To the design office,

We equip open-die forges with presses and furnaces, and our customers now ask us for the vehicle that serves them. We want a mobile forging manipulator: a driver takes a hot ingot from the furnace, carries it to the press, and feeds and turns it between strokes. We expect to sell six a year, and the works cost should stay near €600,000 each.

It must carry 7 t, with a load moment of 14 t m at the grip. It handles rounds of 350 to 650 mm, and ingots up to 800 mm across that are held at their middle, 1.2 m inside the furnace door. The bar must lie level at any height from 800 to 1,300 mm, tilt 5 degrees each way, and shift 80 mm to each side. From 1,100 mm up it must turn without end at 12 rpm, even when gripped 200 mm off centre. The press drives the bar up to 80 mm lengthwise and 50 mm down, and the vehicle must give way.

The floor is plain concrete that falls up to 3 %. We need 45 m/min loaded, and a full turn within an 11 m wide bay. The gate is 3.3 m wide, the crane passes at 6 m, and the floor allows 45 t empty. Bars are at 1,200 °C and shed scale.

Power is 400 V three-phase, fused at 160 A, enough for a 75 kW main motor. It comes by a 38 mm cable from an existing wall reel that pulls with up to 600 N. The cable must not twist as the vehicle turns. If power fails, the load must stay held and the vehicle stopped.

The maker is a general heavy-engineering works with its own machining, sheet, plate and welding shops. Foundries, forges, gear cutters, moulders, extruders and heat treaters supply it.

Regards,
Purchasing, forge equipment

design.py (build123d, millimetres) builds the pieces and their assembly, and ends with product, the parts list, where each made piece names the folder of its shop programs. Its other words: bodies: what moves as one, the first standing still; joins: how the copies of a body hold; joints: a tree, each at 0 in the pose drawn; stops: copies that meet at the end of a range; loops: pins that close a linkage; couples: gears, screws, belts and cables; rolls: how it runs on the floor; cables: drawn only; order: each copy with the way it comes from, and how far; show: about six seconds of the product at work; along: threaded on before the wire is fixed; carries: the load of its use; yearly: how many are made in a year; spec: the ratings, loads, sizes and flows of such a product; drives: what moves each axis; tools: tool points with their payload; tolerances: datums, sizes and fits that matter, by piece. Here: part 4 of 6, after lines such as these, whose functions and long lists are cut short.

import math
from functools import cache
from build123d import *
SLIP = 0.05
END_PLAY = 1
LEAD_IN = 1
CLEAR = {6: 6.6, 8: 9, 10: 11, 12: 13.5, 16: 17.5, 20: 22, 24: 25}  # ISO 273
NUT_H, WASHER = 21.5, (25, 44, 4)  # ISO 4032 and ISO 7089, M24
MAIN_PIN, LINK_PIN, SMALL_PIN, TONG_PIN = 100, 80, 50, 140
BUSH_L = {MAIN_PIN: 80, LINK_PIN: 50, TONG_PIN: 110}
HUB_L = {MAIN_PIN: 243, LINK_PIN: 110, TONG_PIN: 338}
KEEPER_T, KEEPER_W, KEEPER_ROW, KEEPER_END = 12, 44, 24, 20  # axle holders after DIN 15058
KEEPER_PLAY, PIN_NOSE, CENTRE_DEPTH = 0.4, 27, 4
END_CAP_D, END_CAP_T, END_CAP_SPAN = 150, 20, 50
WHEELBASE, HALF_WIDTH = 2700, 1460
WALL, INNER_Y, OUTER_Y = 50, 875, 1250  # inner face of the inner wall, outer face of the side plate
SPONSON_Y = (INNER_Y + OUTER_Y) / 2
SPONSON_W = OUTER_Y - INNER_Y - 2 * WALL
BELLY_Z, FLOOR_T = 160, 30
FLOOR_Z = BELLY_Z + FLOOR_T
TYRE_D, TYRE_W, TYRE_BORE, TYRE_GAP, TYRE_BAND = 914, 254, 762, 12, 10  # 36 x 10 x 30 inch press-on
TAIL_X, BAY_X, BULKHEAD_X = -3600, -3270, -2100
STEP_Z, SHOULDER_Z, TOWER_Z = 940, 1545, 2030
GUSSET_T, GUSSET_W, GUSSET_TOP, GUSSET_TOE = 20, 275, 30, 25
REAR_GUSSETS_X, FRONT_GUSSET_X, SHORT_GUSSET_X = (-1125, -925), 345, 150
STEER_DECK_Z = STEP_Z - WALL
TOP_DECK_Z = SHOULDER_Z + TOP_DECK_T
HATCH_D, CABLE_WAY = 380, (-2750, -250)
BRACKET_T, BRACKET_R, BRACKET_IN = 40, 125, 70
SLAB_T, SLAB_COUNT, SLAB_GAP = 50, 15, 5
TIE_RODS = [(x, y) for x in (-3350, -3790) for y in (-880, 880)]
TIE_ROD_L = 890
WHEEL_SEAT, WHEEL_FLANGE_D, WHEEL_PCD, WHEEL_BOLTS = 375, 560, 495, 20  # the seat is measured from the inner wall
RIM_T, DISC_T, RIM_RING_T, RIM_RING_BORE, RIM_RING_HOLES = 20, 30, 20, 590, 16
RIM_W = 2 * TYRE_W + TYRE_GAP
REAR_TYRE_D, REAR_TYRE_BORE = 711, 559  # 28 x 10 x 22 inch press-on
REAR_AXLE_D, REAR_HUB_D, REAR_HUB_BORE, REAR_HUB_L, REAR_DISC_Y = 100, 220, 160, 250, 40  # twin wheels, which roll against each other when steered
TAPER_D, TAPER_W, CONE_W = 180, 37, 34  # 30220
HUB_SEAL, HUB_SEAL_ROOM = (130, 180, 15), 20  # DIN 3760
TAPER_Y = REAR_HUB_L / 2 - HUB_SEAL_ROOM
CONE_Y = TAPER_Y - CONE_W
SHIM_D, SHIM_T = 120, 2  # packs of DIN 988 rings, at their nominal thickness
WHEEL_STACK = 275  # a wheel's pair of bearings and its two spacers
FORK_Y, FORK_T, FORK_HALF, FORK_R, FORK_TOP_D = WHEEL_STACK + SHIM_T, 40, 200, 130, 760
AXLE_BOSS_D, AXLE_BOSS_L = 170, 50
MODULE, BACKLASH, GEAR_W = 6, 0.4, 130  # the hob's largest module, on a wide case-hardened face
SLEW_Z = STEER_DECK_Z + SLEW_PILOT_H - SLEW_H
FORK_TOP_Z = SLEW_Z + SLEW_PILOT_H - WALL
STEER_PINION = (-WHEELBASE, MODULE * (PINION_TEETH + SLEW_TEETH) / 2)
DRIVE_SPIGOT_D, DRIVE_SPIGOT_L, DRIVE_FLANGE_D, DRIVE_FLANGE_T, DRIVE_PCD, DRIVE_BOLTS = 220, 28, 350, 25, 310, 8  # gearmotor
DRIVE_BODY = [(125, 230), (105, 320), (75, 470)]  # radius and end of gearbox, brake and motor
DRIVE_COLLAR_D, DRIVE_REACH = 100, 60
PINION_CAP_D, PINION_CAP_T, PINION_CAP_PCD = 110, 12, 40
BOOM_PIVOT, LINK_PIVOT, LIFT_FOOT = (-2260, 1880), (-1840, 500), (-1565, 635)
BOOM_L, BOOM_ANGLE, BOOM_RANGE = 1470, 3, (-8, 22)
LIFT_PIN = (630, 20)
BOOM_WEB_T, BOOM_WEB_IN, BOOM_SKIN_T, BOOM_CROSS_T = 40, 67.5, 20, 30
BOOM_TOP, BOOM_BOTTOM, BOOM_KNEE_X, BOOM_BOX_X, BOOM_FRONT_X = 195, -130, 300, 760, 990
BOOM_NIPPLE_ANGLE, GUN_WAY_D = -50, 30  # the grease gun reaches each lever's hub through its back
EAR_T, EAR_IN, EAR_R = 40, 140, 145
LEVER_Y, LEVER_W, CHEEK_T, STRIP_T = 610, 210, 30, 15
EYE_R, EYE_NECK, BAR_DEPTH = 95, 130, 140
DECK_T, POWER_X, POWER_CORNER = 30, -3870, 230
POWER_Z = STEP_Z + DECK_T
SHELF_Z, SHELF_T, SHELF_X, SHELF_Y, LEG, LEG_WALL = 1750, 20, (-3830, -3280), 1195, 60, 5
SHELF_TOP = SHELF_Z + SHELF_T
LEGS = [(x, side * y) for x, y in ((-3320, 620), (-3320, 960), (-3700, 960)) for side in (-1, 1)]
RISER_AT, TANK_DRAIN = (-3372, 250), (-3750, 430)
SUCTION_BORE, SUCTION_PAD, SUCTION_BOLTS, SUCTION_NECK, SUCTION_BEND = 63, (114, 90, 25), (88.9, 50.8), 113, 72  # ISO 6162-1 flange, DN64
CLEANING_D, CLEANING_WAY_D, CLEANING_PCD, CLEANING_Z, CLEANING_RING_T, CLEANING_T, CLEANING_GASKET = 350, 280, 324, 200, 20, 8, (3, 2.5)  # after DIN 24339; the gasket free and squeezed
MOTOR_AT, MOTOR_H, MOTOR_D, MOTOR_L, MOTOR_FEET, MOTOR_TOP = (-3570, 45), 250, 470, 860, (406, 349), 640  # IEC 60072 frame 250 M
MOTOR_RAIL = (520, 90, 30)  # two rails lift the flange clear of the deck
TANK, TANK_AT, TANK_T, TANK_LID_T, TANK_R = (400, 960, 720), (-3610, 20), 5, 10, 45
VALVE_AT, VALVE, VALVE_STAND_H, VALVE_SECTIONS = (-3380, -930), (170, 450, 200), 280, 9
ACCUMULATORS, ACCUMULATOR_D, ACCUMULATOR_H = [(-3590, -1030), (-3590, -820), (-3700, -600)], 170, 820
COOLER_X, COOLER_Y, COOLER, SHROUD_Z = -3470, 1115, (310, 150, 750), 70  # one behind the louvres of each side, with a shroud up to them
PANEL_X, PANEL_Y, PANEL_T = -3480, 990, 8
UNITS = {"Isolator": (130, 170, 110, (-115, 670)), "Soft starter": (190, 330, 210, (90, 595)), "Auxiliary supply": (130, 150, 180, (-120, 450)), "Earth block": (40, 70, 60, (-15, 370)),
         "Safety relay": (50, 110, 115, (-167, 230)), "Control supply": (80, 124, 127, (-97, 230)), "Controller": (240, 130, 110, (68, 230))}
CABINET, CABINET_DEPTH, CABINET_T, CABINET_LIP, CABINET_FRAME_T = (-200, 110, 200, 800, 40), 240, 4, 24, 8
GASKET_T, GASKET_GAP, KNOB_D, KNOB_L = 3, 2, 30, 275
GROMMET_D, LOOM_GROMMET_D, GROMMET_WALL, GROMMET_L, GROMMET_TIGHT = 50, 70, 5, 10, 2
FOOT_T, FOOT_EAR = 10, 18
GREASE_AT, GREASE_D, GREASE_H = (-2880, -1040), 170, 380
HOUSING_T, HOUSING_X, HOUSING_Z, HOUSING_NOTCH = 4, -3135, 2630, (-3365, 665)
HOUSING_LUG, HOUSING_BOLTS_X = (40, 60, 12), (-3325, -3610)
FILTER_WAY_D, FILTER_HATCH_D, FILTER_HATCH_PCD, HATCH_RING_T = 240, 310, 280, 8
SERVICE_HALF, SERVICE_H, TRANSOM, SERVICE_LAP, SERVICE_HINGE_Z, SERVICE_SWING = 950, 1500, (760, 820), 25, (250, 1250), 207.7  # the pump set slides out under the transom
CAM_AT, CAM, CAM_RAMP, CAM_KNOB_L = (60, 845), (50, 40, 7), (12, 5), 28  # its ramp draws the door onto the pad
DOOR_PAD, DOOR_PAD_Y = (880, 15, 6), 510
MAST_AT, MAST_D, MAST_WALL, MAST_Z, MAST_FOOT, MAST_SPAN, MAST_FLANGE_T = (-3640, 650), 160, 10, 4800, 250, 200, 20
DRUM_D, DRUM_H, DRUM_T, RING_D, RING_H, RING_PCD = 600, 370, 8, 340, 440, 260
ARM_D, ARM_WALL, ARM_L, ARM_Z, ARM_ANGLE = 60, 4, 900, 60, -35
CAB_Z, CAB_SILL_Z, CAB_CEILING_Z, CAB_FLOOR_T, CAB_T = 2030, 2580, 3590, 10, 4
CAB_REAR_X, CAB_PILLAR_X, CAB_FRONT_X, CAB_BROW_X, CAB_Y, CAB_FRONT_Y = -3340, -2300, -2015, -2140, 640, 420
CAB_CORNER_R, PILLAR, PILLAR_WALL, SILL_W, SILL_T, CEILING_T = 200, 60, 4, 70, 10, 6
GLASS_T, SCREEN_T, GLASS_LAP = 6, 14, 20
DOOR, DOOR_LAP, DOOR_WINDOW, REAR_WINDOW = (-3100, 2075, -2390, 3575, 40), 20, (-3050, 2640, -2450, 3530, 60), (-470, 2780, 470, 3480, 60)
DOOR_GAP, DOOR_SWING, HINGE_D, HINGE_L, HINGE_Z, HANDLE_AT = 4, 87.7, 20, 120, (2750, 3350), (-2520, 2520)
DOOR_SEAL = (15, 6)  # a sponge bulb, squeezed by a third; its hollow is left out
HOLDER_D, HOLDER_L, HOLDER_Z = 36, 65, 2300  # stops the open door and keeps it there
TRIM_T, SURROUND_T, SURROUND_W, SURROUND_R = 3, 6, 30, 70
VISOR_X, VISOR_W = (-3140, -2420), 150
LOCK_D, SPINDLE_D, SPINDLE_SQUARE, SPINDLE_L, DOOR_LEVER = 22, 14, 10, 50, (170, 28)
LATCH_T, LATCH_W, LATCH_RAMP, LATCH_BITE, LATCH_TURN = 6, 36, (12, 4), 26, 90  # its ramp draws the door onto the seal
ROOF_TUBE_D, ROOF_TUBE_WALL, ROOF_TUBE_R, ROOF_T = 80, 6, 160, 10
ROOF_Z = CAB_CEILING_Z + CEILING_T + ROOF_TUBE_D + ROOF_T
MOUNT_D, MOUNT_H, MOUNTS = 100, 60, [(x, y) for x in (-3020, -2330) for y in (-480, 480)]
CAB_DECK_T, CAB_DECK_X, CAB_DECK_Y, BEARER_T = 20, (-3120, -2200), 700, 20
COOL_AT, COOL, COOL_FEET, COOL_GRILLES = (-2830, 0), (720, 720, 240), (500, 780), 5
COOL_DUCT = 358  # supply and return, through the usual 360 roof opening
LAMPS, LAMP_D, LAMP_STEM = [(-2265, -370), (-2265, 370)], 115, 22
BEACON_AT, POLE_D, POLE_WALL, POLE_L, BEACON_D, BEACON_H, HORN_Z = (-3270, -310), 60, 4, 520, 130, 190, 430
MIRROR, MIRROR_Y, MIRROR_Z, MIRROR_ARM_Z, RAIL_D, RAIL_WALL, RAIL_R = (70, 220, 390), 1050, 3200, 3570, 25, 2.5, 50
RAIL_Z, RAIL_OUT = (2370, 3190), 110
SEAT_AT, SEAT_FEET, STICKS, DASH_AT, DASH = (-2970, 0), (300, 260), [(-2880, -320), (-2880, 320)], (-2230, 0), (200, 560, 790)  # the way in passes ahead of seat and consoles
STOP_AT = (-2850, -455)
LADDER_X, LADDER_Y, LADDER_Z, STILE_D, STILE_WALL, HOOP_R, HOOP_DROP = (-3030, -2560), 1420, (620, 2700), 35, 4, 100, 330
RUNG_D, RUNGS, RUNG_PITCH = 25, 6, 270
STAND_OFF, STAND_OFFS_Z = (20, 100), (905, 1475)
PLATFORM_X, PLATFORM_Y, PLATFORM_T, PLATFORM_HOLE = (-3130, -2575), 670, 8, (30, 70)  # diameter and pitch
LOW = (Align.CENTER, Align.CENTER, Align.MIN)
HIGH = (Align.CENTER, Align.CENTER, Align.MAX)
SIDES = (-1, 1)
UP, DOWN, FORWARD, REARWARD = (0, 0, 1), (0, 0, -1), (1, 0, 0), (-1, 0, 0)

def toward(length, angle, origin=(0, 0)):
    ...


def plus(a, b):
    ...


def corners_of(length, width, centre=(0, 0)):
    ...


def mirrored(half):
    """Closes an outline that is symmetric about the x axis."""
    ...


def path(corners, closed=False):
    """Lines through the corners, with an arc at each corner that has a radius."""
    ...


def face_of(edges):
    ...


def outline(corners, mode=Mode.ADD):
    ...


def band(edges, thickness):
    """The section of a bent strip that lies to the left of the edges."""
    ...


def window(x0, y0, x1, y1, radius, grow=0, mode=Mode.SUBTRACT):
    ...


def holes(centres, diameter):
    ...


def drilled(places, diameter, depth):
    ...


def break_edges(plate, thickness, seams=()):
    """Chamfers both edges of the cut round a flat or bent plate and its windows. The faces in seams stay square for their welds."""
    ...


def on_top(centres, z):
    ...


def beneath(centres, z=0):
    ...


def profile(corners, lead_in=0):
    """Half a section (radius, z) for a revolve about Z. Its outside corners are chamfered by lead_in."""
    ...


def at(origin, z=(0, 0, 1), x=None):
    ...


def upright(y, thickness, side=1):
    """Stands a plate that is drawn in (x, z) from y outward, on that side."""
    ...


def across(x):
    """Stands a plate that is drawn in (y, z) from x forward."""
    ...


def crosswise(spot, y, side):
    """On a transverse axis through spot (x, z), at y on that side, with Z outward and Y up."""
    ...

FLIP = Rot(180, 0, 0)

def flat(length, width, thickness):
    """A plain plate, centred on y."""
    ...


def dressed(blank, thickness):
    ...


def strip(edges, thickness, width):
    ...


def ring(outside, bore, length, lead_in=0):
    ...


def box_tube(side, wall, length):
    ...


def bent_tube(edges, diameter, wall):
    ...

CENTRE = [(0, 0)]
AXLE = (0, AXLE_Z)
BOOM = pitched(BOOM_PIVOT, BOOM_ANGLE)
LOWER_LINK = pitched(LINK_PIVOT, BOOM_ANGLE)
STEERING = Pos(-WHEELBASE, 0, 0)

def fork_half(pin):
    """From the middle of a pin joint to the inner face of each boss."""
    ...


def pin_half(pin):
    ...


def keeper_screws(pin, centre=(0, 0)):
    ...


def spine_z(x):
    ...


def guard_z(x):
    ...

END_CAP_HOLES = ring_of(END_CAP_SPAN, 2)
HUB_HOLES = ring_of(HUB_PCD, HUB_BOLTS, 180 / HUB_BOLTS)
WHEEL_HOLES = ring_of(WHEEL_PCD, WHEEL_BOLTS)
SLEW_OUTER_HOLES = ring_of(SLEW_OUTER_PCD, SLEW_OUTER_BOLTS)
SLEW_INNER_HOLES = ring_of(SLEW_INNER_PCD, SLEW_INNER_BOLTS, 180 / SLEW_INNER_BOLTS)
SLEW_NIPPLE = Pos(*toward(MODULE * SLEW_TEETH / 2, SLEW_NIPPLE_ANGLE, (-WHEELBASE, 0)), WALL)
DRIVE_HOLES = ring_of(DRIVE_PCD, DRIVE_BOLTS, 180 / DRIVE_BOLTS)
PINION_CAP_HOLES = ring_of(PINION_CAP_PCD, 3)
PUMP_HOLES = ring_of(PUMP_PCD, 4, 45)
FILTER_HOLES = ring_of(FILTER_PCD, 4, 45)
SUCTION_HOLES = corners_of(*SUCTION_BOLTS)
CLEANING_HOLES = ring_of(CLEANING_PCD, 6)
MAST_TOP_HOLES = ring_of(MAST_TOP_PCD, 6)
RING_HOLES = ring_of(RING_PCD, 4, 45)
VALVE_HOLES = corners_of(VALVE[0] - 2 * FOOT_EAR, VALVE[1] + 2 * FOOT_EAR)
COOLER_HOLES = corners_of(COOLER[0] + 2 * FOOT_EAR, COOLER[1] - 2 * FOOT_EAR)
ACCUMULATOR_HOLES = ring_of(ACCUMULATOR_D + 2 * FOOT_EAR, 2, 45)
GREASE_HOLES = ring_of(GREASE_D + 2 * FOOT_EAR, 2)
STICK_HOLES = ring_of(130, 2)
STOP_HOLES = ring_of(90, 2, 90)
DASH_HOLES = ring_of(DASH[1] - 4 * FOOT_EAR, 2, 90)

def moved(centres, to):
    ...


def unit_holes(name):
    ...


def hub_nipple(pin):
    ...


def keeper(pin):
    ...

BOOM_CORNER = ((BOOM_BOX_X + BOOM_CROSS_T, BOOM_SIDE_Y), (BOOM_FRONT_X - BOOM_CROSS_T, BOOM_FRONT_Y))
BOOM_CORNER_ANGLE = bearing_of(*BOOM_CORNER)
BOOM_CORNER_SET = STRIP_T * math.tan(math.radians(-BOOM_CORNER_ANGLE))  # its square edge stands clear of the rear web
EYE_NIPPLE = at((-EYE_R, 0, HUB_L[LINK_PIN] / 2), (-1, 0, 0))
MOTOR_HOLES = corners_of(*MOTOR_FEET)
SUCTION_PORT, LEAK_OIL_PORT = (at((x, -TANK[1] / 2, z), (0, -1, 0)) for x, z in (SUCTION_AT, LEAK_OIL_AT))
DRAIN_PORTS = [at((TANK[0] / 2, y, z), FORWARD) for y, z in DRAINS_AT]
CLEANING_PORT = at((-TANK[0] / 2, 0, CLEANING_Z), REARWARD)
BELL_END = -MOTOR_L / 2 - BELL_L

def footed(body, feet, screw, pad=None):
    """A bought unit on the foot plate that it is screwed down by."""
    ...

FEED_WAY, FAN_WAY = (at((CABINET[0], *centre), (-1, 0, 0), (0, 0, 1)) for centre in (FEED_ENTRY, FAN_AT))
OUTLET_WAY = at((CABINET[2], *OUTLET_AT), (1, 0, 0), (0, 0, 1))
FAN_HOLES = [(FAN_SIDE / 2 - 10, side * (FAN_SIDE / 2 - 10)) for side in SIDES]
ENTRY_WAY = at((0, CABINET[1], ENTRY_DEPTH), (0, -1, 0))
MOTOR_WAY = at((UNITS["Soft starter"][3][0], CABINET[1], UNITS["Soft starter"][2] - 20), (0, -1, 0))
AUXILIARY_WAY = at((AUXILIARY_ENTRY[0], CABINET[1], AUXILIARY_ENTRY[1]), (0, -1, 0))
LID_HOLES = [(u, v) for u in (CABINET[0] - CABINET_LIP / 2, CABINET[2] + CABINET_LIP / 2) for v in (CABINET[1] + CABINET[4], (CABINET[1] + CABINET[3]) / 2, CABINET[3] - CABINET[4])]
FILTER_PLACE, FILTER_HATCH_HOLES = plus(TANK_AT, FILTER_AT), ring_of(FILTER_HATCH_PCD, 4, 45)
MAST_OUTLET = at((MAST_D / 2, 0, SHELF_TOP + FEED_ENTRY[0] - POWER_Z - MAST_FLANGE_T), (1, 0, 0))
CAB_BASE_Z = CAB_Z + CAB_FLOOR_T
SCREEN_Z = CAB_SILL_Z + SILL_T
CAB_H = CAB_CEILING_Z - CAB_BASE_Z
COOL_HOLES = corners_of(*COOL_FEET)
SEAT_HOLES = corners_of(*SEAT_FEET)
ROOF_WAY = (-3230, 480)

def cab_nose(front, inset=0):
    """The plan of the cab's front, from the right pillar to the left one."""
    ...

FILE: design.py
def cab_plan(front):
    return [(CAB_REAR_X, -CAB_Y), *cab_nose(front), (CAB_REAR_X, CAB_Y)]


def make_cab_mount():
    with BuildPart() as mount:
        Cylinder(MOUNT_D / 2, MOUNT_H, align=LOW)
        drilled([*on_top(CENTRE, MOUNT_H), *beneath(CENTRE)], 16, 24)
    return mount.part


def make_cab_floor():
    with BuildPart() as plate:
        with BuildSketch():
            outline(cab_plan(CAB_FRONT_X))
            holes(MOUNTS, CLEAR[16])
            holes([CABLE_WAY], LOOM_GROMMET_D)
            holes([*moved(SEAT_HOLES, SEAT_AT), *moved(DASH_HOLES, DASH_AT), *moved(STOP_HOLES, STOP_AT), *[hole for stick in STICKS for hole in moved(STICK_HOLES, stick)]], 10)
        extrude(amount=CAB_FLOOR_T)
        break_edges(plate, CAB_FLOOR_T)
    return plate.part


def make_cab_pillar():
    return box_tube(PILLAR, PILLAR_WALL, CAB_H)


def make_cab_side():
    with BuildPart() as panel:
        with BuildSketch():
            outline([(CAB_REAR_X, CAB_BASE_Z), (CAB_PILLAR_X, CAB_BASE_Z), (CAB_PILLAR_X, CAB_CEILING_Z), (CAB_REAR_X, CAB_CEILING_Z)])
            window(*DOOR, grow=-DOOR_LAP)
        extrude(amount=CAB_T)
        break_edges(panel, CAB_T)
    return panel.part


def make_cab_back():
    half = CAB_Y - CAB_T
    with BuildPart() as panel:
        with BuildSketch():
            outline([(-half, CAB_BASE_Z), (half, CAB_BASE_Z), (half, CAB_CEILING_Z), (-half, CAB_CEILING_Z)])
            window(*REAR_WINDOW)
        extrude(amount=CAB_T)
        break_edges(panel, CAB_T)
    return panel.part


def skirt_path():
    first, *middle, last = path(cab_nose(CAB_FRONT_X))
    return [first.trim(0.015, 1), *middle, last.trim(0, 0.985)]


def skirt_blank():
    return strip(skirt_path(), CAB_T, CAB_SILL_Z - CAB_BASE_Z)


def make_cab_skirt():
    return dressed(skirt_blank(), CAB_T)


def make_cab_sill():
    with BuildPart() as plate:
        with BuildSketch():
            outline([*cab_nose(CAB_FRONT_X), *cab_nose(CAB_FRONT_X, SILL_W)[::-1]])
        extrude(amount=SILL_T)
        break_edges(plate, SILL_T, seams=plate.faces().group_by(Axis.X)[0])
    return plate.part


def cool_way():
    with Locations(COOL_AT):
        RectangleRounded(COOL_DUCT + 2 * END_PLAY, COOL_DUCT + 2 * END_PLAY, 20, mode=Mode.SUBTRACT)


def make_cab_ceiling():
    with BuildPart() as plate:
        with BuildSketch():
            outline(cab_plan(CAB_BROW_X))
            holes([ROOF_WAY], LOOM_GROMMET_D)
            cool_way()
        extrude(amount=CEILING_T)
        break_edges(plate, CEILING_T)
    return plate.part


def roof_line(radius, grow=0):
    inset = ROOF_TUBE_D / 2 - grow
    return mirrored([(CAB_REAR_X, inset - CAB_Y), (CAB_PILLAR_X - 20 - inset / 2, inset - CAB_Y, radius), (CAB_BROW_X - inset, 20 + inset / 2 - CAB_FRONT_Y, radius)])


def roof_rail_path():
    return path(roof_line(ROOF_TUBE_R))


def make_roof_rail():
    return bent_tube(roof_rail_path(), ROOF_TUBE_D, ROOF_TUBE_WALL)


def make_roof_end():
    return dressed(flat(ROOF_TUBE_D, 2 * CAB_Y, CAB_T), CAB_T)


def make_door_visor():
    half = (VISOR_X[1] - VISOR_X[0]) / 2
    with BuildPart() as plate:
        with BuildSketch():
            outline(mirrored([(0, -half), (VISOR_W, -half, 50)]))
        extrude(amount=CAB_T)
        break_edges(plate, CAB_T)
    return plate.part


def make_cab_roof():
    with BuildPart() as plate:
        with BuildSketch():
            outline(roof_line(ROOF_TUBE_R, 10))
            holes([*moved(COOL_HOLES, COOL_AT), *LAMPS], 10)
            holes([BEACON_AT], POLE_D - 2 * POLE_WALL)
            cool_way()
        extrude(amount=ROOF_T)
        break_edges(plate, ROOF_T)
    return plate.part


def pane(lower, upper):
    """Laminated glass between the sill and the ceiling, from its plan at each. The sealant that fills the joints between the panes is left out"""
    with BuildPart() as glass:
        loft([Pos(0, 0, z) * band([edge], SCREEN_T) for edge, z in ((lower, SCREEN_Z), (upper, CAB_CEILING_Z))], ruled=True)
    return glass.part


SCREEN_EDGES = [(CAB_FRONT_X - 12, CAB_FRONT_Y - 35), (CAB_BROW_X - 12, CAB_FRONT_Y - 45)]


def make_windscreen():
    return pane(*(Edge.make_line((x, -y), (x, y)) for x, y in SCREEN_EDGES))


def corner_spots(x, y):
    end = (CAB_PILLAR_X + 12, CAB_Y - 22)
    return [(x - 2, y + 16), ((x + end[0]) / 2 + 8, (y + end[1]) / 2 + 8), end]


def make_left_corner_pane():
    return pane(*(Edge.make_three_point_arc(*corner_spots(x, y)) for x, y in SCREEN_EDGES))


def screen_line(x, y, out):
    """The plan of the three panes, moved forward by out."""
    left = [(u + out, v) for u, v in [(x, y + 16), *moved(corner_spots(x, y)[1:], (1.5, 0))]]
    right = [(u, -v) for u, v in reversed(left)]
    return [Edge.make_three_point_arc(*right), Edge.make_line(right[-1], left[0]), Edge.make_three_point_arc(*left)]


def make_screen_surround():
    sections = []
    for (x, y), z in zip(SCREEN_EDGES, (SCREEN_Z, CAB_CEILING_Z)):
        inner, outer = screen_line(x, y, 0), screen_line(x, y, SURROUND_T)
        sections.append(Pos(0, 0, z) * face_of([*inner, Edge.make_line(inner[-1] @ 1, outer[-1] @ 1), *outer[::-1], Edge.make_line(outer[0] @ 0, inner[0] @ 0)]))
    half = corner_spots(0, 0)[-1][1] - SURROUND_W * 0.7
    with BuildPart() as rubber:
        loft(sections, ruled=True)
        with BuildSketch(Plane.YZ):
            window(-half, SCREEN_Z + SURROUND_W, half, CAB_CEILING_Z - SURROUND_W, SURROUND_R, mode=Mode.ADD)
        extrude(amount=CAB_REAR_X, mode=Mode.SUBTRACT)
    return rubber.part


def make_right_corner_pane():
    with BuildPart() as glass:
        add(make_left_corner_pane())
        mirror(about=Plane.XZ, mode=Mode.REPLACE)
    return glass.part


def flat_glass(opening):
    with BuildPart() as glass:
        with BuildSketch():
            window(*opening, grow=GLASS_LAP, mode=Mode.ADD)
        extrude(amount=GLASS_T)
    return glass.part


def make_door_glass():
    return flat_glass(DOOR_WINDOW)


def make_glass_trim():
    with BuildPart() as rubber:
        with BuildSketch():
            window(*DOOR_WINDOW, grow=GLASS_LAP, mode=Mode.ADD)
            window(*DOOR_WINDOW, grow=-TRIM_T)
        extrude(amount=TRIM_T)
    return rubber.part


def make_rear_glass():
    return flat_glass(REAR_WINDOW)


def make_door():
    with BuildPart() as panel:
        with BuildSketch():
            window(*DOOR, mode=Mode.ADD)
            window(*DOOR_WINDOW)
            holes([HANDLE_AT], LOCK_D)
        extrude(amount=CAB_T)
        break_edges(panel, CAB_T)
    return panel.part


DOOR_Y = CAB_Y + DOOR_GAP
HINGE_AT = (DOOR[0] - 4, DOOR_Y + CAB_T + HINGE_D / 2 + 1)


def hinge_half(leaf, upper):
    """Half of a weld-on hinge, about Z; its leaf (x0, y0, x1, y1) lies on the panel."""
    with BuildPart() as half:
        with BuildSketch():
            Circle(HINGE_D / 2)
            window(*leaf, 0.5, mode=Mode.ADD)
        extrude(amount=HINGE_L / 2 if upper else -HINGE_L / 2)
        Cylinder(5 + 0.1 * upper, HINGE_L / 3 + upper, align=LOW, mode=Mode.SUBTRACT if upper else Mode.ADD)
    return half.part


def hinge_leaves(side):
    wall, door = CAB_Y - HINGE_AT[1], DOOR_Y + CAB_T - HINGE_AT[1]
    return [(x0, min(side * y, 0), x1, max(side * y, 0)) for x0, x1, y in ((-24, 0, wall), (5, 30, door))]


def make_left_hinge_pin():
    return hinge_half(hinge_leaves(1)[0], False)


def make_left_hinge_socket():
    return hinge_half(hinge_leaves(1)[1], True)


def make_right_hinge_pin():
    return hinge_half(hinge_leaves(-1)[0], False)


def make_right_hinge_socket():
    return hinge_half(hinge_leaves(-1)[1], True)


def make_door_seal():
    with BuildPart() as foam:
        with BuildSketch():
            window(*DOOR, grow=2 + DOOR_SEAL[0] - DOOR_LAP, mode=Mode.ADD)
            window(*DOOR, grow=2 - DOOR_LAP)
        extrude(amount=DOOR_SEAL[1])
    return foam.part


LATCH_Z = -2 * CAB_T - DOOR_GAP  # from the door's outer face to the wall's inner one


def make_door_lock():
    bore = SPINDLE_D / 2 + 0.1
    with BuildPart() as rose:
        revolve(profile([(bore, LATCH_Z), (LOCK_D / 2, LATCH_Z), (LOCK_D / 2, 0), (24, 0), (24, 12), (bore, 12)]), Axis.Z)
    return rose.part


def door_lever(z):
    with BuildSketch(Plane.XY.offset(z)) as lever:
        with Locations((20 - DOOR_LEVER[0] / 2, 0)):
            SlotOverall(*DOOR_LEVER)
    return lever.sketch


def make_door_handle():
    lever = door_lever(32)
    with BuildPart() as handle:
        revolve(profile([(0, LATCH_Z), (SPINDLE_D / 2, LATCH_Z), (SPINDLE_D / 2, 12), (10, 12), (10, 40), (0, 40)]), Axis.Z)
        with Locations((0, 0, LATCH_Z)):
            Box(SPINDLE_SQUARE - SLIP, SPINDLE_SQUARE - SLIP, SPINDLE_L, align=HIGH)
        extrude(lever, 14)
        drilled(beneath(CENTRE, LATCH_Z - SPINDLE_L), 6, 16)
    return handle.part


def make_door_latch():
    """The tongue that turns behind the wall, and the inside lever."""
    lever, reach = door_lever(LATCH_Z - SPINDLE_L - 4), DOOR[2] - DOOR_LAP + LATCH_BITE - LATCH_W / 2 - HANDLE_AT[0]
    with BuildPart() as latch:
        with BuildSketch(Plane.XY.offset(LATCH_Z)):
            SlotCenterPoint((reach / 2, 0), (reach, 0), LATCH_W)
        extrude(amount=-LATCH_T)
        face = latch.faces().sort_by(Axis.Z)[-1]
        chamfer(face.edges(), *LATCH_RAMP, reference=face)
        extrude(lever, 14)
        with Locations((0, 0, LATCH_Z)):
            Cylinder(11, SPINDLE_L, align=HIGH)
            Box(SPINDLE_SQUARE, SPINDLE_SQUARE, SPINDLE_L, align=HIGH, mode=Mode.SUBTRACT)
        drilled(beneath(CENTRE, LATCH_Z - SPINDLE_L - 4), CLEAR[6], 4)
    return latch.part


def hand_rail_path():
    height = RAIL_Z[1] - RAIL_Z[0]
    return path([(0, 0), (RAIL_OUT, 0, RAIL_R), (RAIL_OUT, height, RAIL_R), (0, height)])


def make_hand_rail():
    return bent_tube(hand_rail_path(), RAIL_D, RAIL_WALL)


def mirror_arm_path():
    return path([(0, 0), (MIRROR_Y - CAB_Y, 0, RAIL_R), (MIRROR_Y - CAB_Y, MIRROR_Z - MIRROR_ARM_Z + MIRROR[2] / 3)])


def make_mirror_arm():
    return bent_tube(mirror_arm_path(), RAIL_D, RAIL_WALL)


def make_mirror():
    with BuildPart() as head:
        with BuildSketch(Plane.YZ.offset(-RAIL_D)):
            RectangleRounded(MIRROR[1], MIRROR[2], 25)
        extrude(amount=-MIRROR[0] / 2)
        with Locations((-8, 0, 0)):
            Box(60, 50, 70)
        Cylinder(RAIL_D / 2, 70, mode=Mode.SUBTRACT)
        drilled([at((0, RAIL_D, 0), (0, 1, 0))], 8, RAIL_D)
    return head.part


def make_air_conditioner():
    length, width, height = COOL
    with BuildPart() as unit:
        with BuildSketch(Plane.XZ):
            outline([(-length / 2, 0), (length / 2, 0), (length / 2, 70), (length / 2 + 25, 80, 8), (length / 2 - 30, height, 30), (40 - length / 2, height, 60)])
        extrude(amount=width / 2, both=True)
        fillet([e for e in unit.edges() if abs(e.center().Y) > width / 2 - 1 and e.center().Z > height - 30], 18)
        with BuildSketch(Plane.YZ.offset(length / 2 - 45)):
            with Locations((0, 155)):
                with GridLocations((width - 70) / COOL_GRILLES, 0, COOL_GRILLES, 1):
                    RectangleRounded((width - 70) / COOL_GRILLES - 24, 95, 10)
        extrude(amount=100, mode=Mode.SUBTRACT)
        with Locations(*[(side * COOL_FEET[0] / 2, 0) for side in SIDES]):
            Box(50, COOL_FEET[1] + 2 * FOOT_EAR, FOOT_T, align=LOW)
        with BuildSketch():
            RectangleRounded(COOL_DUCT, COOL_DUCT, 20)
        extrude(amount=CAB_CEILING_Z - ROOF_Z - 10)
        drilled(on_top(COOL_HOLES, FOOT_T), CLEAR[10], FOOT_T)
    return unit.part


def make_work_lamp():
    with BuildPart() as lamp:
        with BuildSketch(Plane.XY.offset(30 + LAMP_D / 2)):
            outline([(-45, 0), (-45, LAMP_D / 2, 42), (25, LAMP_D / 2, 5), (32, 0)])
        revolve(axis=Axis((0, 0, 30 + LAMP_D / 2), (1, 0, 0)))
        Cylinder(14, 40, align=LOW)
        Cylinder(5, LAMP_STEM, align=HIGH)
    return lamp.part


def make_beacon_pole():
    return ring(POLE_D, POLE_D - 2 * POLE_WALL, POLE_L)


def make_beacon():
    with BuildPart() as lamp:
        with BuildSketch(Plane.XZ):
            outline([(0, 0), (POLE_D / 2, 0), (POLE_D / 2, -40), (POLE_D / 2 + 10, -40), (BEACON_D / 2, 20), (BEACON_D / 2, 60), (BEACON_D / 2 - 8, BEACON_H - 40, 40), (0, BEACON_H - 40)])
        revolve(axis=Axis.Z)
    return lamp.part


def make_twin_horn():
    with BuildPart() as horn:
        Box(POLE_D + 20, 220, 30)
        with Locations(*[at((-40, side * 100, 0), (1, 0, 0)) for side in SIDES]):
            Cone(22, 40, 120, align=LOW)
        Cylinder(POLE_D / 2, 30, mode=Mode.SUBTRACT)
    return horn.part


def make_seat():
    with BuildPart() as seat:
        Box(SEAT_FEET[0] - 50, SEAT_FEET[1] - 50, 400, align=LOW)
        with BuildSketch(Plane.XZ):
            outline([(-260, 400, 30), (240, 400, 30), (250, 520, 40), (-140, 500, 40), (-220, 1200, 40), (-320, 1190, 40)])
        extrude(amount=240, both=True)
    return footed(seat.part, SEAT_HOLES, 10)


def make_joystick_console():
    with BuildPart() as console:
        Box(70, 70, 600, align=LOW)
        with BuildSketch(Plane.XY.offset(600)):
            RectangleRounded(260, 130, 30)
        extrude(amount=90)
        with Locations((80, 0, 690)):
            Cone(34, 10, 50, align=LOW)
        with Locations((80, 0, 735)):
            Cylinder(19, 110, align=LOW)
    return footed(console.part, STICK_HOLES, 10, (170, 90))


def make_dash():
    depth, width, height = DASH
    with BuildPart() as dash:
        Box(depth - 60, width - 200, height - 200, align=LOW)
        with Locations((0, 0, height)):
            Box(depth, width, 230, align=HIGH)
        fillet(dash.faces().sort_by(Axis.Z)[-1].edges(), 60)
        drilled([at((depth / 2, side * 150, height - 130), (1, 0, 0)) for side in SIDES], 90, 20)  # demister vents
    return footed(dash.part, DASH_HOLES, 10, (depth - 60, width - 2 * FOOT_EAR))


def make_stop_button():
    with BuildPart() as station:
        Cylinder(20, 640, align=LOW)
        with Locations((0, 0, 640)):
            Box(75, 75, 60, align=LOW)
        revolve(profile([(0, 700), (12, 700), (12, 720), (20, 720), (20, 732), (0, 736)]), Axis.Z)
    return footed(station.part, STOP_HOLES, 10, (60, 126))


# ======== Assembly: where each copy lies, what it moves with, what joins it, and in which order it goes in
PLACES, BODIES, JOINS = {}, {"frame": []}, []
NAMES = {-1: "right", 1: "left"}


def outward(side):
    return (0, side, 0)


def spot(frame, point=(0, 0, 0)):
    return [round(v, 3) for v in (frame * Pos(*point)).position]


def way_in(frame, way):
    return tuple(round(v, 6) for v in (frame * Pos(*way)).position - frame.position)


class Bench:
    """A group that is built aside. Places and ways are given in its frame."""

    def __init__(self, name, body="frame", frame=Location()):
        self.name, self.body, self.frame, self.steps = name, body, frame, []

    def copy(self, piece, place, body=None):
        PLACES.setdefault(piece, []).append(self.frame * place)
        name = f"{piece}-{len(PLACES[piece])}"
        BODIES.setdefault(body or self.body, []).append(name)
        return name

    def step(self, names, way, travel):
        """way: the side that they come from, or a list of straight moves from their place outward."""
        if isinstance(way, list):
            self.steps.append({"put": names, "path": [way_in(self.frame, move) for move in way]})
        else:
            self.steps.append({"put": names, "from": way_in(self.frame, way), "travel": travel} if self.steps else {"put": names})

    def put(self, piece, place, way=None, travel=300, body=None, **joins):
        """One copy; without a way it comes along its own Z. joins: weld=, press= and so on, with the copies that it is joined to."""
        name = self.copy(piece, place, body)
        self.step([name], way or way_in(place, UP), travel)
        for how, others in joins.items():
            join(name, others, how)
        return name

    def bolts(self, size, face, centres, body=None, travel=None, singly=False, then=None):
        """Hexagon bolts whose heads bear on the XY plane of face. then(place): the rest of a bolt's way out."""
        names = [self.copy(f"Bolt {size}", face * Pos(x, y), body) for x, y in centres]
        way, travel = way_in(face, UP), travel or int(size.split("x")[1]) + 5
        for batch, centre in zip([[name] for name in names] if singly else [names], centres):
            self.step(batch, [tuple(Vector(way) * travel), *then((face * Pos(centre)).position)] if then else way, travel)

    def unit(self, parts, way, travel=600):
        """The parts (piece, place, body) of one bought unit."""
        names = [self.copy(*part) for part in parts]
        self.step(names, way, travel)
        return names

    def take(self, group, way, travel=1000):
        self.steps.append({"group": group.name, "steps": group.steps})
        first = len(self.steps) == 1
        self.step([f"@{group.name}"], way, travel)
        if first:
            self.steps[-1] = {"put": [f"@{group.name}"]}

    def bosses(self, joint, pin, kind, plates):
        """The two bosses of a fork, welded into their plates; the keeper's side is the joint's +Z."""
        self.put(f"{kind} boss", joint * FLIP * Pos(0, 0, fork_half(pin)), travel=80, weld=plates[0])
        self.put(f"{kind} keeper boss", joint * Pos(0, 0, fork_half(pin)), travel=80, weld=plates[1])

    def bushes(self, joint, pin, kind, seat):
        for end in (joint, joint * FLIP):
            self.put(f"{kind} bush", end * Pos(0, 0, HUB_L[pin] / 2), travel=BUSH_L[pin] + 10, press=seat)

    def pin(self, joint, pin, kind, body, half=None, keeper=None, way=UP):
        """A pin, the keeper in its slot and the keeper's bolts."""
        half = half or pin_half(pin)
        self.put(f"{kind} pin", joint, way_in(joint, way), 2 * half + PIN_NOSE + 10, body)
        self.put(f"{keeper or kind} keeper", joint * Pos(0, 0, half), way_in(joint, (0, 1, 0)), 25, body)
        self.bolts("M12x35", joint * Pos(0, 0, half + KEEPER_T), keeper_screws(pin), body)


def join(name, others, how="weld"):
    JOINS.extend([name, other, how] for other in ([others] if isinstance(others, str) else others))


def pair(middle, inside, thickness, side):
    """The inner and the outer plate of a fork that is centred at y = middle."""
    return [upright(middle - inside - thickness, thickness, side), upright(middle + inside, thickness, side)]


def strut(base, tip, y, ports):
    """A cylinder from base to tip (x, z), its ports on the side of +X (ports = 1) or -X, and its length as drawn."""
    along = Vector(tip[0] - base[0], 0, tip[1] - base[1])
    return Location(Plane((base[0], y, base[1]), x_dir=Vector(0, ports, 0).cross(along), z_dir=along)), along.length

def build_sponson(side):
    bench = Bench(f"{NAMES[side]} sponson")
    floor = bench.put("Sponson floor", Pos(BAY_X, side * SPONSON_Y, BELLY_Z))
    lugs = [bench.put("Lift bracket", place * Pos(LIFT_FOOT), UP, weld=floor) for place in pair(SPONSON_Y, BRACKET_IN, BRACKET_T, side)]
    bench.bosses(crosswise(LIFT_FOOT, SPONSON_Y, side), LINK_PIN, "Link", lugs)
    wall = bench.put("Inner wall", upright(INNER_Y, WALL, side), outward(-side), weld=floor)
    guard = bench.put("Wheel guard", upright(INNER_Y + WALL, HALF_WIDTH - INNER_Y - WALL, side), FORWARD, 1300, weld=wall)
    top = bench.put("Sponson top", upright(INNER_Y + WALL, SPONSON_W, side), UP, weld=wall)
    plate = bench.put("Side plate", upright(OUTER_Y - WALL, WALL, side), outward(side), weld=[floor, guard, top])
    gussets = [*[("Post gusset", x, spine_z(x), top) for x in REAR_GUSSETS_X], ("Short gusset", SHORT_GUSSET_X, guard_z(SHORT_GUSSET_X), guard), ("Post gusset", FRONT_GUSSET_X, guard_z(FRONT_GUSSET_X), guard)]
    for piece, x, z, under in gussets:
        bench.put(piece, at((x + GUSSET_T * (side < 0), side * (INNER_Y + WALL), z), (side, 0, 0), outward(side)), UP, 500, weld=[wall, under])
    bench.bosses(crosswise(BOOM_PIVOT, SPONSON_Y, side), MAIN_PIN, "Main", [wall, plate])
    return bench, floor, wall, plate


def build_frame():
    """MAG welded and stress-relieved, as are the boom and the levers; then the bosses are bored in line, the steering's seats are milled, and it is painted."""
    bench = Bench("frame")
    (right, *right_plates), (left, *left_plates) = build_sponson(-1), build_sponson(1)
    floors, walls, plates = zip(right_plates, left_plates)
    bench.take(right, UP)
    bulkhead = bench.put("Main bulkhead", across(BULKHEAD_X), outward(1), weld=walls)
    rear = bench.put("Rear bulkhead", at((BAY_X + WALL, 0, FLOOR_Z), REARWARD, UP), outward(1), weld=walls)
    steering = bench.put("Steering deck", Pos(0, 0, STEER_DECK_Z), outward(1), weld=[*walls, bulkhead, rear])
    bench.put("Slew bed", Pos(0, 0, STEER_DECK_Z), weld=steering)
    bench.take(left, outward(1))
    bench.put("Tail floor", Pos(0, 0, BELLY_Z), DOWN, 100, weld=[*floors, *plates])
    for side in SIDES:
        lugs = [bench.put("Link bracket", place * Pos(LINK_PIVOT) * Rot(0, 0, -90), FORWARD, weld=bulkhead) for place in pair(LEVER_Y, BRACKET_IN, BRACKET_T, side)]
        bench.bosses(crosswise(LINK_PIVOT, LEVER_Y, side), LINK_PIN, "Link", lugs)
    top = bench.put("Top deck", Pos(0, 0, SHOULDER_Z), REARWARD, 1300, weld=[*walls, *plates, bulkhead])
    bearers = [bench.put("Cab bearer", Pos(0, 0, TOP_DECK_Z) * upright(CAB_DECK_Y - BEARER_T, BEARER_T, side), UP, 600, weld=top) for side in SIDES]
    deck = bench.put("Cab deck", Pos(0, 0, CAB_Z - MOUNT_H - CAB_DECK_T), UP, weld=bearers)
    stiles = []
    for x, hoop in zip(LADDER_X, SIDES):
        stand_offs = [bench.put("Ladder stand off", at((x, OUTER_Y, z), outward(1)), weld=plates[1]) for z in STAND_OFFS_Z]
        stiles.append(bench.put("Ladder stile", at((x, LADDER_Y, LADDER_Z[0]), outward(-hoop), (hoop, 0, 0)), outward(1), weld=stand_offs))
    rungs = [bench.put("Ladder rung", at((LADDER_X[0] + STILE_D / 2, LADDER_Y, CAB_Z - PLATFORM_T - RUNG_D / 2 - k * RUNG_PITCH), FORWARD), outward(1), weld=stiles) for k in range(RUNGS)]
    posts = [bench.put("Platform post", Pos(sum(PLATFORM_X) / 2, y, TOP_DECK_Z), weld=top) for y in (INNER_Y + WALL / 2, OUTER_Y - WALL)]
    bench.put("Platform", Pos(0, 0, CAB_Z - PLATFORM_T), weld=[*posts, rungs[0]])
    for x, hoop, stile in zip(LADDER_X, SIDES, stiles):
        for end in ((x, LADDER_Y, LADDER_Z[0]), (x + 2 * hoop * HOOP_R, LADDER_Y, LADDER_Z[1] - HOOP_R - HOOP_DROP)):
            bench.put("Tube plug", Pos(end) * FLIP, travel=30, press=stile)
    for z, plate in ((TOP_DECK_Z, top), (CAB_Z - MOUNT_H, deck)):
        bench.put("Loom grommet", Pos(*CABLE_WAY, z), travel=30, press=plate)
    return bench


def fit_tyre(bench, piece, place, way, rim):
    steel, _ = bench.unit([(f"{piece} band", place), (piece, place)], way, 300)
    join(steel, rim, "press")


def fit_front_wheel(shop, side):
    body, hub = f"{NAMES[side]} wheel", crosswise(AXLE, INNER_Y + WALL, side)
    shop.unit([("Hub drive case", hub, "frame"), ("Hub drive output", hub, body)], outward(side), 700)
    shop.bolts("M24x90", hub * Pos(0, 0, -WALL) * FLIP, HUB_HOLES, travel=150)
    bench, outer = Bench(body, body, hub), HALF_WIDTH - INNER_Y - WALL
    rim = bench.put("Front rim", Pos(0, 0, outer - RIM_W / 2))
    bench.put("Front rim rib", Pos(0, 0, outer - (RIM_W + TYRE_GAP) / 2), weld=rim)
    bench.put("Front wheel disc", Pos(0, 0, WHEEL_SEAT), weld=rim)
    bench.put("Rim ring", Pos(0, 0, outer - RIM_RING_T - 8), weld=rim)
    for z, way in ((outer - RIM_W + TYRE_W / 2, DOWN), (outer - TYRE_W / 2, UP)):
        fit_tyre(bench, "Front tyre", Pos(0, 0, z), way, rim)
    shop.take(bench, outward(side), 700)
    shop.bolts("M24x70", hub * Pos(0, 0, WHEEL_SEAT + DISC_T), WHEEL_HOLES, body)


def fit_gearmotor(shop, name, face, body, travel):
    """The gearmotor goes in with its pinion on."""
    bench = Bench(f"{name} gearmotor", f"{name} pinion", shop.frame * face)
    bench.unit([("Gearmotor case", Location(), body), ("Gearmotor shaft", Location())], UP)
    bench.put("Pinion", Pos(0, 0, -DRIVE_REACH - GEAR_W), DOWN, 120)
    cap = Pos(0, 0, -DRIVE_REACH - GEAR_W) * FLIP
    bench.put("Pinion cap", cap, travel=30)
    bench.bolts("M10x30", cap * Pos(0, 0, PINION_CAP_T), PINION_CAP_HOLES)
    shop.take(bench, way_in(face, UP), travel)
    shop.bolts("M16x50", face * Pos(0, 0, DRIVE_FLANGE_T), DRIVE_HOLES, body, travel + DRIVE_BODY[0][1])


def fit_taper_bearing(wheel, hub, end):
    seat = end * Pos(0, 0, TAPER_Y - TAPER_W)
    cup, _ = wheel.unit([("Taper bearing cup", seat), ("Taper bearing cone", seat, "fork")], way_in(end, UP), 100)
    join(cup, hub, "press")
    wheel.put("Hub seal", end * Pos(0, 0, REAR_HUB_L / 2 - HUB_SEAL[2] - LEAD_IN), travel=60, press=hub)


def build_rear_wheel(side, middle):
    """Built and shimmed on a mandrel, which keeps its rings in line until the axle pushes it out."""
    name, ends = f"{NAMES[side]} rear wheel", (Location(), FLIP)
    wheel = Bench(name, name, middle)
    hub = wheel.put("Rear hub", Location())
    discs = [wheel.put("Rear wheel disc", end * Pos(0, 0, REAR_DISC_Y), weld=hub) for end in ends]
    rim = wheel.put("Rear rim", Pos(0, 0, -(TYRE_W + TYRE_GAP) / 2), weld=discs)
    wheel.put("Rear rim rib", Pos(0, 0, -(TYRE_W + TYRE_GAP) / 2), DOWN, weld=rim)
    fit_tyre(wheel, "Rear tyre", Location(), UP, rim)
    fit_taper_bearing(wheel, hub, Location())
    wheel.put("Cone sleeve", Pos(0, 0, SHIM_T - CONE_Y), DOWN, REAR_HUB_L, "fork")
    wheel.put("Bearing shim", Pos(0, 0, -CONE_Y), DOWN, 80, "fork")
    fit_taper_bearing(wheel, hub, FLIP)
    wheel.put("Fork shim", Pos(0, 0, TAPER_Y), travel=80, body="fork")
    for end, shim in zip(ends, (SHIM_T, 0)):
        wheel.put("Axle spacer", end * Pos(0, 0, TAPER_Y + shim), travel=80, body="fork")
    return wheel


def fit_steering(shop):
    bench, axle = Bench("steering fork", "fork", STEERING), (0, REAR_TYRE_D / 2)
    crown = bench.put("Fork crown", Pos(0, 0, FORK_TOP_Z))
    for side in SIDES:
        leg = bench.put("Fork leg", upright(FORK_Y, FORK_T, side) * Pos(axle), DOWN, weld=crown)
        bench.put("Axle boss", crosswise(axle, FORK_Y, side), weld=leg)
    race = Pos(0, 0, SLEW_Z)
    bench.unit([("Slewing ring outer", race), ("Slewing ring inner", race, "frame")], UP, 100)
    bench.bolts("M20x90", Pos(0, 0, FORK_TOP_Z) * FLIP, SLEW_OUTER_HOLES)
    for side in SIDES:
        bench.take(build_rear_wheel(side, STEERING * crosswise(axle, WHEEL_STACK / 2, side)), FORWARD, 800)
    bench.put("Rear axle", crosswise(axle, 0, 1), travel=700)
    for side in SIDES:  # the caps' bolts are drawn up evenly, to 180 N m
        fit_end_cap(bench, crosswise(axle, FORK_Y + AXLE_BOSS_L, side), "fork")
    shop.take(bench, DOWN, 1000)
    shop.bolts("M20x90", STEERING * Pos(0, 0, STEP_Z), SLEW_INNER_HOLES)
    fit_nipple(shop, Pos(0, 0, STEER_DECK_Z) * SLEW_NIPPLE)
    fit_gearmotor(shop, "steering", Pos(*STEER_PINION, STEP_Z), "frame", 1400)


def fit_end_cap(bench, face, body):
    bench.put("End cap", face, travel=40, body=body)
    bench.bolts("M16x50", face * Pos(0, 0, END_CAP_T), END_CAP_HOLES, body)


def fit_unit(bench, piece, place, holes_of_it, size, way=None, travel=1000, then=None):
    """A bought unit on its foot."""
    bench.put(piece, place, way, travel)
    bench.bolts(size, place * Pos(0, 0, FOOT_T), holes_of_it, singly=True, then=then)


PANEL = Pos(0, PANEL_Y, SHELF_TOP) * across(PANEL_X)
PANEL_FACE = PANEL * Pos(0, 0, PANEL_T)
MOTOR = Pos(*MOTOR_AT, POWER_Z + MOTOR_RAIL[2])
PUMP = MOTOR * at((0, BELL_END, MOTOR_H), outward(-1))
TANK_FOOT = Pos(*TANK_AT, SHELF_TOP)
SUCTION_VALVE = TANK_FOOT * SUCTION_PORT * Pos(0, 0, SUCTION_PAD[2])
VALVE_FOOT = Pos(*VALVE_AT, SHELF_TOP + VALVE_STAND_H)
FILTER = Pos(*FILTER_PLACE, SHELF_TOP + TANK[2] + TANK_LID_T)
MAST_TOP = Pos(*MAST_AT, MAST_Z)
ARM = MAST_TOP * Rot(0, 0, ARM_ANGLE) * at((DRUM_D / 2, 0, RING_H - DRUM_H + ARM_Z), FORWARD)


def fit_tail(shop):
    for k in range(SLAB_COUNT):
        shop.put("Counterweight slab", Pos(0, 0, FLOOR_Z + k * SLAB_T), UP, 1000)
    bench = Bench("power unit")
    deck = bench.put("Power deck", Pos(0, 0, STEP_Z))
    legs = [bench.put("Shelf leg", Pos(*leg, POWER_Z), weld=deck) for leg in LEGS]
    for side in SIDES:
        bench.put("Motor rail", MOTOR * Pos(0, side * MOTOR_FEET[1] / 2, -MOTOR_RAIL[2]), weld=deck)
        for x in HOUSING_BOLTS_X:
            bench.put("Housing lug", crosswise((x, POWER_Z + HOUSING_LUG[1] / 2), OUTER_Y - HOUSING_T - HOUSING_LUG[2], side), UP, weld=deck)
    shelf = bench.put("Shelf", Pos(0, 0, SHELF_Z), weld=legs)
    tank = bench.put("Tank shell", TANK_FOOT, weld=shelf)
    for piece, port in (("Suction pad", SUCTION_PORT), ("Cleaning ring", CLEANING_PORT), *[("Weld coupling", port) for port in (LEAK_OIL_PORT, *DRAIN_PORTS)]):
        bench.put(piece, TANK_FOOT * port, travel=50, weld=tank)
    bench.put("Tank lid", Pos(*TANK_AT, SHELF_TOP + TANK[2]), weld=tank)
    posts = [bench.put("Valve post", Pos(*plus(VALVE_AT, (0, side * VALVE[1] * 0.4)), SHELF_TOP), weld=shelf) for side in SIDES]
    bench.put("Valve stand", VALVE_FOOT * Pos(0, 0, -SHELF_T), weld=posts)
    panel = bench.put("Electric panel", PANEL, UP, weld=shelf)
    shell = bench.put("Cabinet shell", PANEL_FACE, weld=panel)
    rim = PANEL_FACE * Pos(0, 0, CABINET_DEPTH + CABINET_FRAME_T)
    frame = bench.put("Cabinet frame", rim * Pos(0, 0, -CABINET_FRAME_T), weld=shell)
    for piece, way in (("Feed grommet", FEED_WAY), ("Feed grommet", MOTOR_WAY), ("Loom grommet", AUXILIARY_WAY), ("Entry grommet", ENTRY_WAY)):
        bench.put(piece, PANEL_FACE * way, travel=30, press=shell)
    for piece, way in (("Cabinet fan", FAN_WAY), ("Cabinet vent", OUTLET_WAY)):
        bench.put(piece, PANEL_FACE * way, travel=30)
        bench.bolts("M6x16", PANEL_FACE * way * Pos(0, 0, -CABINET_T) * FLIP, FAN_HOLES, then=lambda place: [(400, 0, 0)])
    pump = Bench("pump set")
    pump.put("Pump motor", MOTOR)
    pump.put("Pump", PUMP)
    pump.bolts("M16x50", PUMP * Pos(0, 0, 25), PUMP_HOLES)
    bench.put("Drain valve", Pos(*TANK_DRAIN, SHELF_Z) * FLIP, travel=30)
    bench.put("Suction valve", SUCTION_VALVE, travel=40)
    bench.bolts("M12x40", SUCTION_VALVE * Pos(0, 0, 2 * FOOT_T), SUCTION_HOLES, singly=True, then=lambda place: [(math.copysign(40, place.X - SUCTION_VALVE.position.X), 0, 0), (0, 0, 1000)])
    hatch = TANK_FOOT * CLEANING_PORT * Pos(0, 0, CLEANING_RING_T)
    bench.put("Cleaning gasket", hatch, travel=40)
    bench.put("Cleaning cover", hatch * Pos(0, 0, CLEANING_GASKET[1]), travel=40)
    bench.bolts("M10x25", hatch * Pos(0, 0, CLEANING_GASKET[1] + CLEANING_T), CLEANING_HOLES)
    for side in SIDES:
        fit_unit(bench, "Oil cooler", Pos(COOLER_X, side * COOLER_Y, POWER_Z) * Rot(0, 0, 90 + 90 * side), COOLER_HOLES, "M10x30", REARWARD, 600)
    bench.take(pump, REARWARD, 700)
    bench.bolts("M20x55", MOTOR * Pos(0, 0, 30), MOTOR_HOLES, singly=True)
    fit_unit(bench, "Return filter", FILTER, FILTER_HOLES, "M10x20")
    fit_unit(bench, "Valve block", VALVE_FOOT, VALVE_HOLES, "M10x30")
    for centre in ACCUMULATORS:
        fit_unit(bench, "Accumulator", Pos(*centre, SHELF_TOP), ACCUMULATOR_HOLES, "M10x30")
    for name, unit in UNITS.items():
        fit_unit(bench, name, PANEL_FACE * Pos(unit[3]), unit_holes(name), "M6x16", travel=400)
    bench.put("Cabinet gasket", rim, glue=frame)
    bench.put("Cabinet lid", rim * Pos(0, 0, GASKET_GAP))
    bench.bolts("M6x16", rim * Pos(0, 0, GASKET_GAP + CABINET_T), LID_HOLES)
    shop.take(bench, REARWARD, 1000)
    for x, y in TIE_RODS:
        shop.put("Tie rod", Pos(x, y, (POWER_Z + BELLY_Z + TIE_ROD_L) / 2), DOWN, TIE_ROD_L)
        for face in (Pos(x, y, POWER_Z), Pos(x, y, BELLY_Z) * FLIP):
            shop.put("Washer", face, travel=40)
            shop.put("Nut", face * Pos(0, 0, WASHER[2]), travel=40)
    mast = Bench("mast")
    foot = mast.put("Mast foot", Pos(*MAST_AT, POWER_Z))
    tube = mast.put("Mast", Pos(*MAST_AT, POWER_Z + MAST_FLANGE_T), weld=foot)
    mast.put("Mast head", MAST_TOP * Pos(0, 0, -MAST_FLANGE_T), weld=tube)
    mast.put("Feed grommet", Pos(*MAST_AT, POWER_Z + MAST_FLANGE_T) * MAST_OUTLET, travel=30, press=tube)
    shop.take(mast, REARWARD, 500)
    shop.bolts("M20x45", Pos(*MAST_AT, POWER_Z + MAST_FLANGE_T), corners_of(MAST_SPAN, MAST_SPAN))
    fit_unit(shop, "Grease pump", Pos(*GREASE_AT, TOP_DECK_Z), GREASE_HOLES, "M10x30")


def service_hinge(side, z):
    return Pos(POWER_X - (HINGE_AT[1] - CAB_Y), side * (SERVICE_HALF + SERVICE_LAP + DOOR[0] - HINGE_AT[0]), POWER_Z + z) * Rot(0, 0, -90 * side)


def cam_place(side):
    return at((POWER_X - DOOR_GAP, side * CAM_AT[0], POWER_Z + CAM_AT[1]), REARWARD, (0, -1, 0))


def fit_service_door(shop, side):
    name = f"{NAMES[side]} service door"
    door = Bench(name, name)
    panel = door.put("Service door", at((POWER_X - DOOR_GAP - HOUSING_T * (side > 0), 0, POWER_Z), (side, 0, 0), outward(side)))
    for z in SERVICE_HINGE_Z:
        door.put(f"{NAMES[-side].title()} hinge socket", service_hinge(side, z), REARWARD, weld=panel)
    barrel, _ = door.unit([("Cam lock", cam_place(side)), ("Cam", cam_place(side), f"{NAMES[side]} cam")], FORWARD, 60)
    join(barrel, panel, "clamp")
    shop.take(door, [(0, 0, HINGE_L / 3 + 2), (0, -side * 8, 0), (-400, 0, 0)])


def fit_housing(shop):
    bench = Bench("housing")
    roof = bench.put("Housing roof", Pos(0, 0, HOUSING_Z - HOUSING_T))
    bench.put("Hatch ring", Pos(*FILTER_PLACE, HOUSING_Z - HOUSING_T - HATCH_RING_T), DOWN, weld=roof)
    sides = {side: bench.put(f"Housing {NAMES[side]} side", Pos(0, 0, POWER_Z), DOWN, weld=roof) for side in SIDES}
    back = bench.put("Housing back", Pos(0, 0, POWER_Z) * across(POWER_X), DOWN, weld=[roof, *sides.values()])
    for side in SIDES:
        bench.put(f"Housing {NAMES[side]} front", across(HOUSING_X - HOUSING_T), FORWARD, weld=[roof, sides[side]])
        holder = across(HOUSING_X) * Pos(side * (OUTER_Y + HOUSING_LUG[0] / 2), HOLDER_Z)
        bench.put("Housing lug", holder * FLIP, outward(side), weld=sides[side])
        bench.put("Door holder", holder, travel=30)
        for z in SERVICE_HINGE_Z:
            bench.put(f"{NAMES[-side].title()} hinge pin", service_hinge(side, z), REARWARD, weld=back)
        bench.put("Door pad", at((POWER_X, side * DOOR_PAD_Y, POWER_Z + sum(TRANSOM) / 2), REARWARD), travel=30, glue=back)
    shop.take(bench, UP, MAST_Z - STEP_Z)
    for side in SIDES:
        shop.bolts("M10x16", crosswise((0, POWER_Z + HOUSING_LUG[1] / 2), OUTER_Y, side), [(-side * x, 0) for x in HOUSING_BOLTS_X])
    shop.put("Filter hatch", Pos(*FILTER_PLACE, HOUSING_Z))
    shop.bolts("M6x16", Pos(*FILTER_PLACE, HOUSING_Z + HOUSING_T), FILTER_HATCH_HOLES)
    for side in SIDES:
        fit_service_door(shop, side)
    shop.unit([("Slip ring stator", MAST_TOP), ("Slip ring rotor", MAST_TOP, "drum")], UP)
    shop.bolts("M12x45", MAST_TOP * Pos(0, 0, -MAST_FLANGE_T) * FLIP, MAST_TOP_HOLES)
    drum = Bench("drum", "drum")
    lid = drum.put("Drum lid", MAST_TOP * Pos(0, 0, RING_H))
    shell = drum.put("Drum shell", MAST_TOP * Pos(0, 0, RING_H - DRUM_H) * Rot(0, 0, ARM_ANGLE + 180), DOWN, weld=lid)
    arm = drum.put("Cable arm", ARM, weld=shell)
    drum.put("Cable grip", ARM * Pos(0, 0, ARM_L), clamp=arm)
    shop.take(drum, UP, 500)
    shop.bolts("M10x20", MAST_TOP * Pos(0, 0, RING_H + DRUM_T), RING_HOLES, "drum")


def fit_nipple(bench, place, travel=30):
    bench.put("Grease nipple", place, travel=travel)


def main_hub_place(y, side, angle):
    """Its grease nipple points at angle."""
    return crosswise((0, 0), y, side) * Rot(0, 0, side * (90 - angle))


def build_lower_link(side):
    name = f"{NAMES[side]} link"
    bench = Bench(name, name, LOWER_LINK * upright(LEVER_Y - HUB_L[LINK_PIN] / 2, HUB_L[LINK_PIN], side))
    bar = bench.put("Link bar", Pos(EYE_NECK, 0))
    ends = [Location(), Pos(BOOM_L, 0) * Rot(0, 0, 180)]
    eyes = [bench.put("Rod eye", end, weld=bar) for end in ends]
    for end, eye in zip(ends, eyes):
        bench.bushes(end * Pos(0, 0, HUB_L[LINK_PIN] / 2), LINK_PIN, "Link", eye)
        fit_nipple(bench, end * EYE_NIPPLE)
    return bench


def build_boom():
    bench, height = Bench("boom", "boom", BOOM), BOOM_TOP - BOOM_BOTTOM
    bottom = bench.put("Boom bottom skin", Pos(0, 0, BOOM_BOTTOM - BOOM_SKIN_T))
    rear = bench.put("Boom rear web", at((BOOM_BOX_X + BOOM_CROSS_T, 0, BOOM_BOTTOM), REARWARD, UP), UP, weld=bottom)
    ribs = [bench.put("Boom diaphragm", place * Pos(BOOM_BOX_X + BOOM_CROSS_T, BOOM_BOTTOM + height / 2), UP, weld=[bottom, rear]) for side in SIDES for place in pair(LEVER_Y, EAR_IN, EAR_T, side)]
    front = bench.put("Boom front web", at((BOOM_FRONT_X, 0, BOOM_BOTTOM), REARWARD, UP), UP, weld=[bottom, *ribs])
    under_skin, hubs = [rear, front], []
    for side in SIDES:
        x, y = toward((math.dist(*BOOM_CORNER) + BOOM_CORNER_SET) / 2, BOOM_CORNER_ANGLE, BOOM_CORNER[0])
        along = toward(1, side * BOOM_CORNER_ANGLE)
        corner = at((x, side * y, BOOM_BOTTOM + height / 2), (*toward(1, side * (BOOM_CORNER_ANGLE - 90)), 0), (*along, 0))
        under_skin.append(bench.put("Boom corner plate", corner, UP, weld=bottom))
        webs = [bench.put("Boom web", place, REARWARD, weld=rear) for place in pair(SPONSON_Y, BOOM_WEB_IN, BOOM_WEB_T, side)]
        hubs.append(bench.put("Main hub", main_hub_place(SPONSON_Y, side, BOOM_NIPPLE_ANGLE), weld=webs))
        bench.put("Boom heel strip", upright(SPONSON_Y - BOOM_WEB_IN, 2 * BOOM_WEB_IN, side), REARWARD, weld=webs)
        bench.bosses(crosswise(LIFT_PIN, SPONSON_Y, side), LINK_PIN, "Link", webs)
        ears = [bench.put("Boom ear", place, FORWARD, weld=front) for place in pair(LEVER_Y, EAR_IN, EAR_T, side)]
        bench.bosses(crosswise((BOOM_L, 0), LEVER_Y, side), MAIN_PIN, "Main", ears)
        under_skin += webs
    bench.put("Boom top skin", Pos(0, 0, BOOM_TOP), weld=under_skin)
    for side, hub in zip(SIDES, hubs):
        bench.bushes(crosswise((0, 0), SPONSON_Y, side), MAIN_PIN, "Main", hub)
        fit_nipple(bench, main_hub_place(SPONSON_Y, side, BOOM_NIPPLE_ANGLE) * hub_nipple(MAIN_PIN))
    return bench
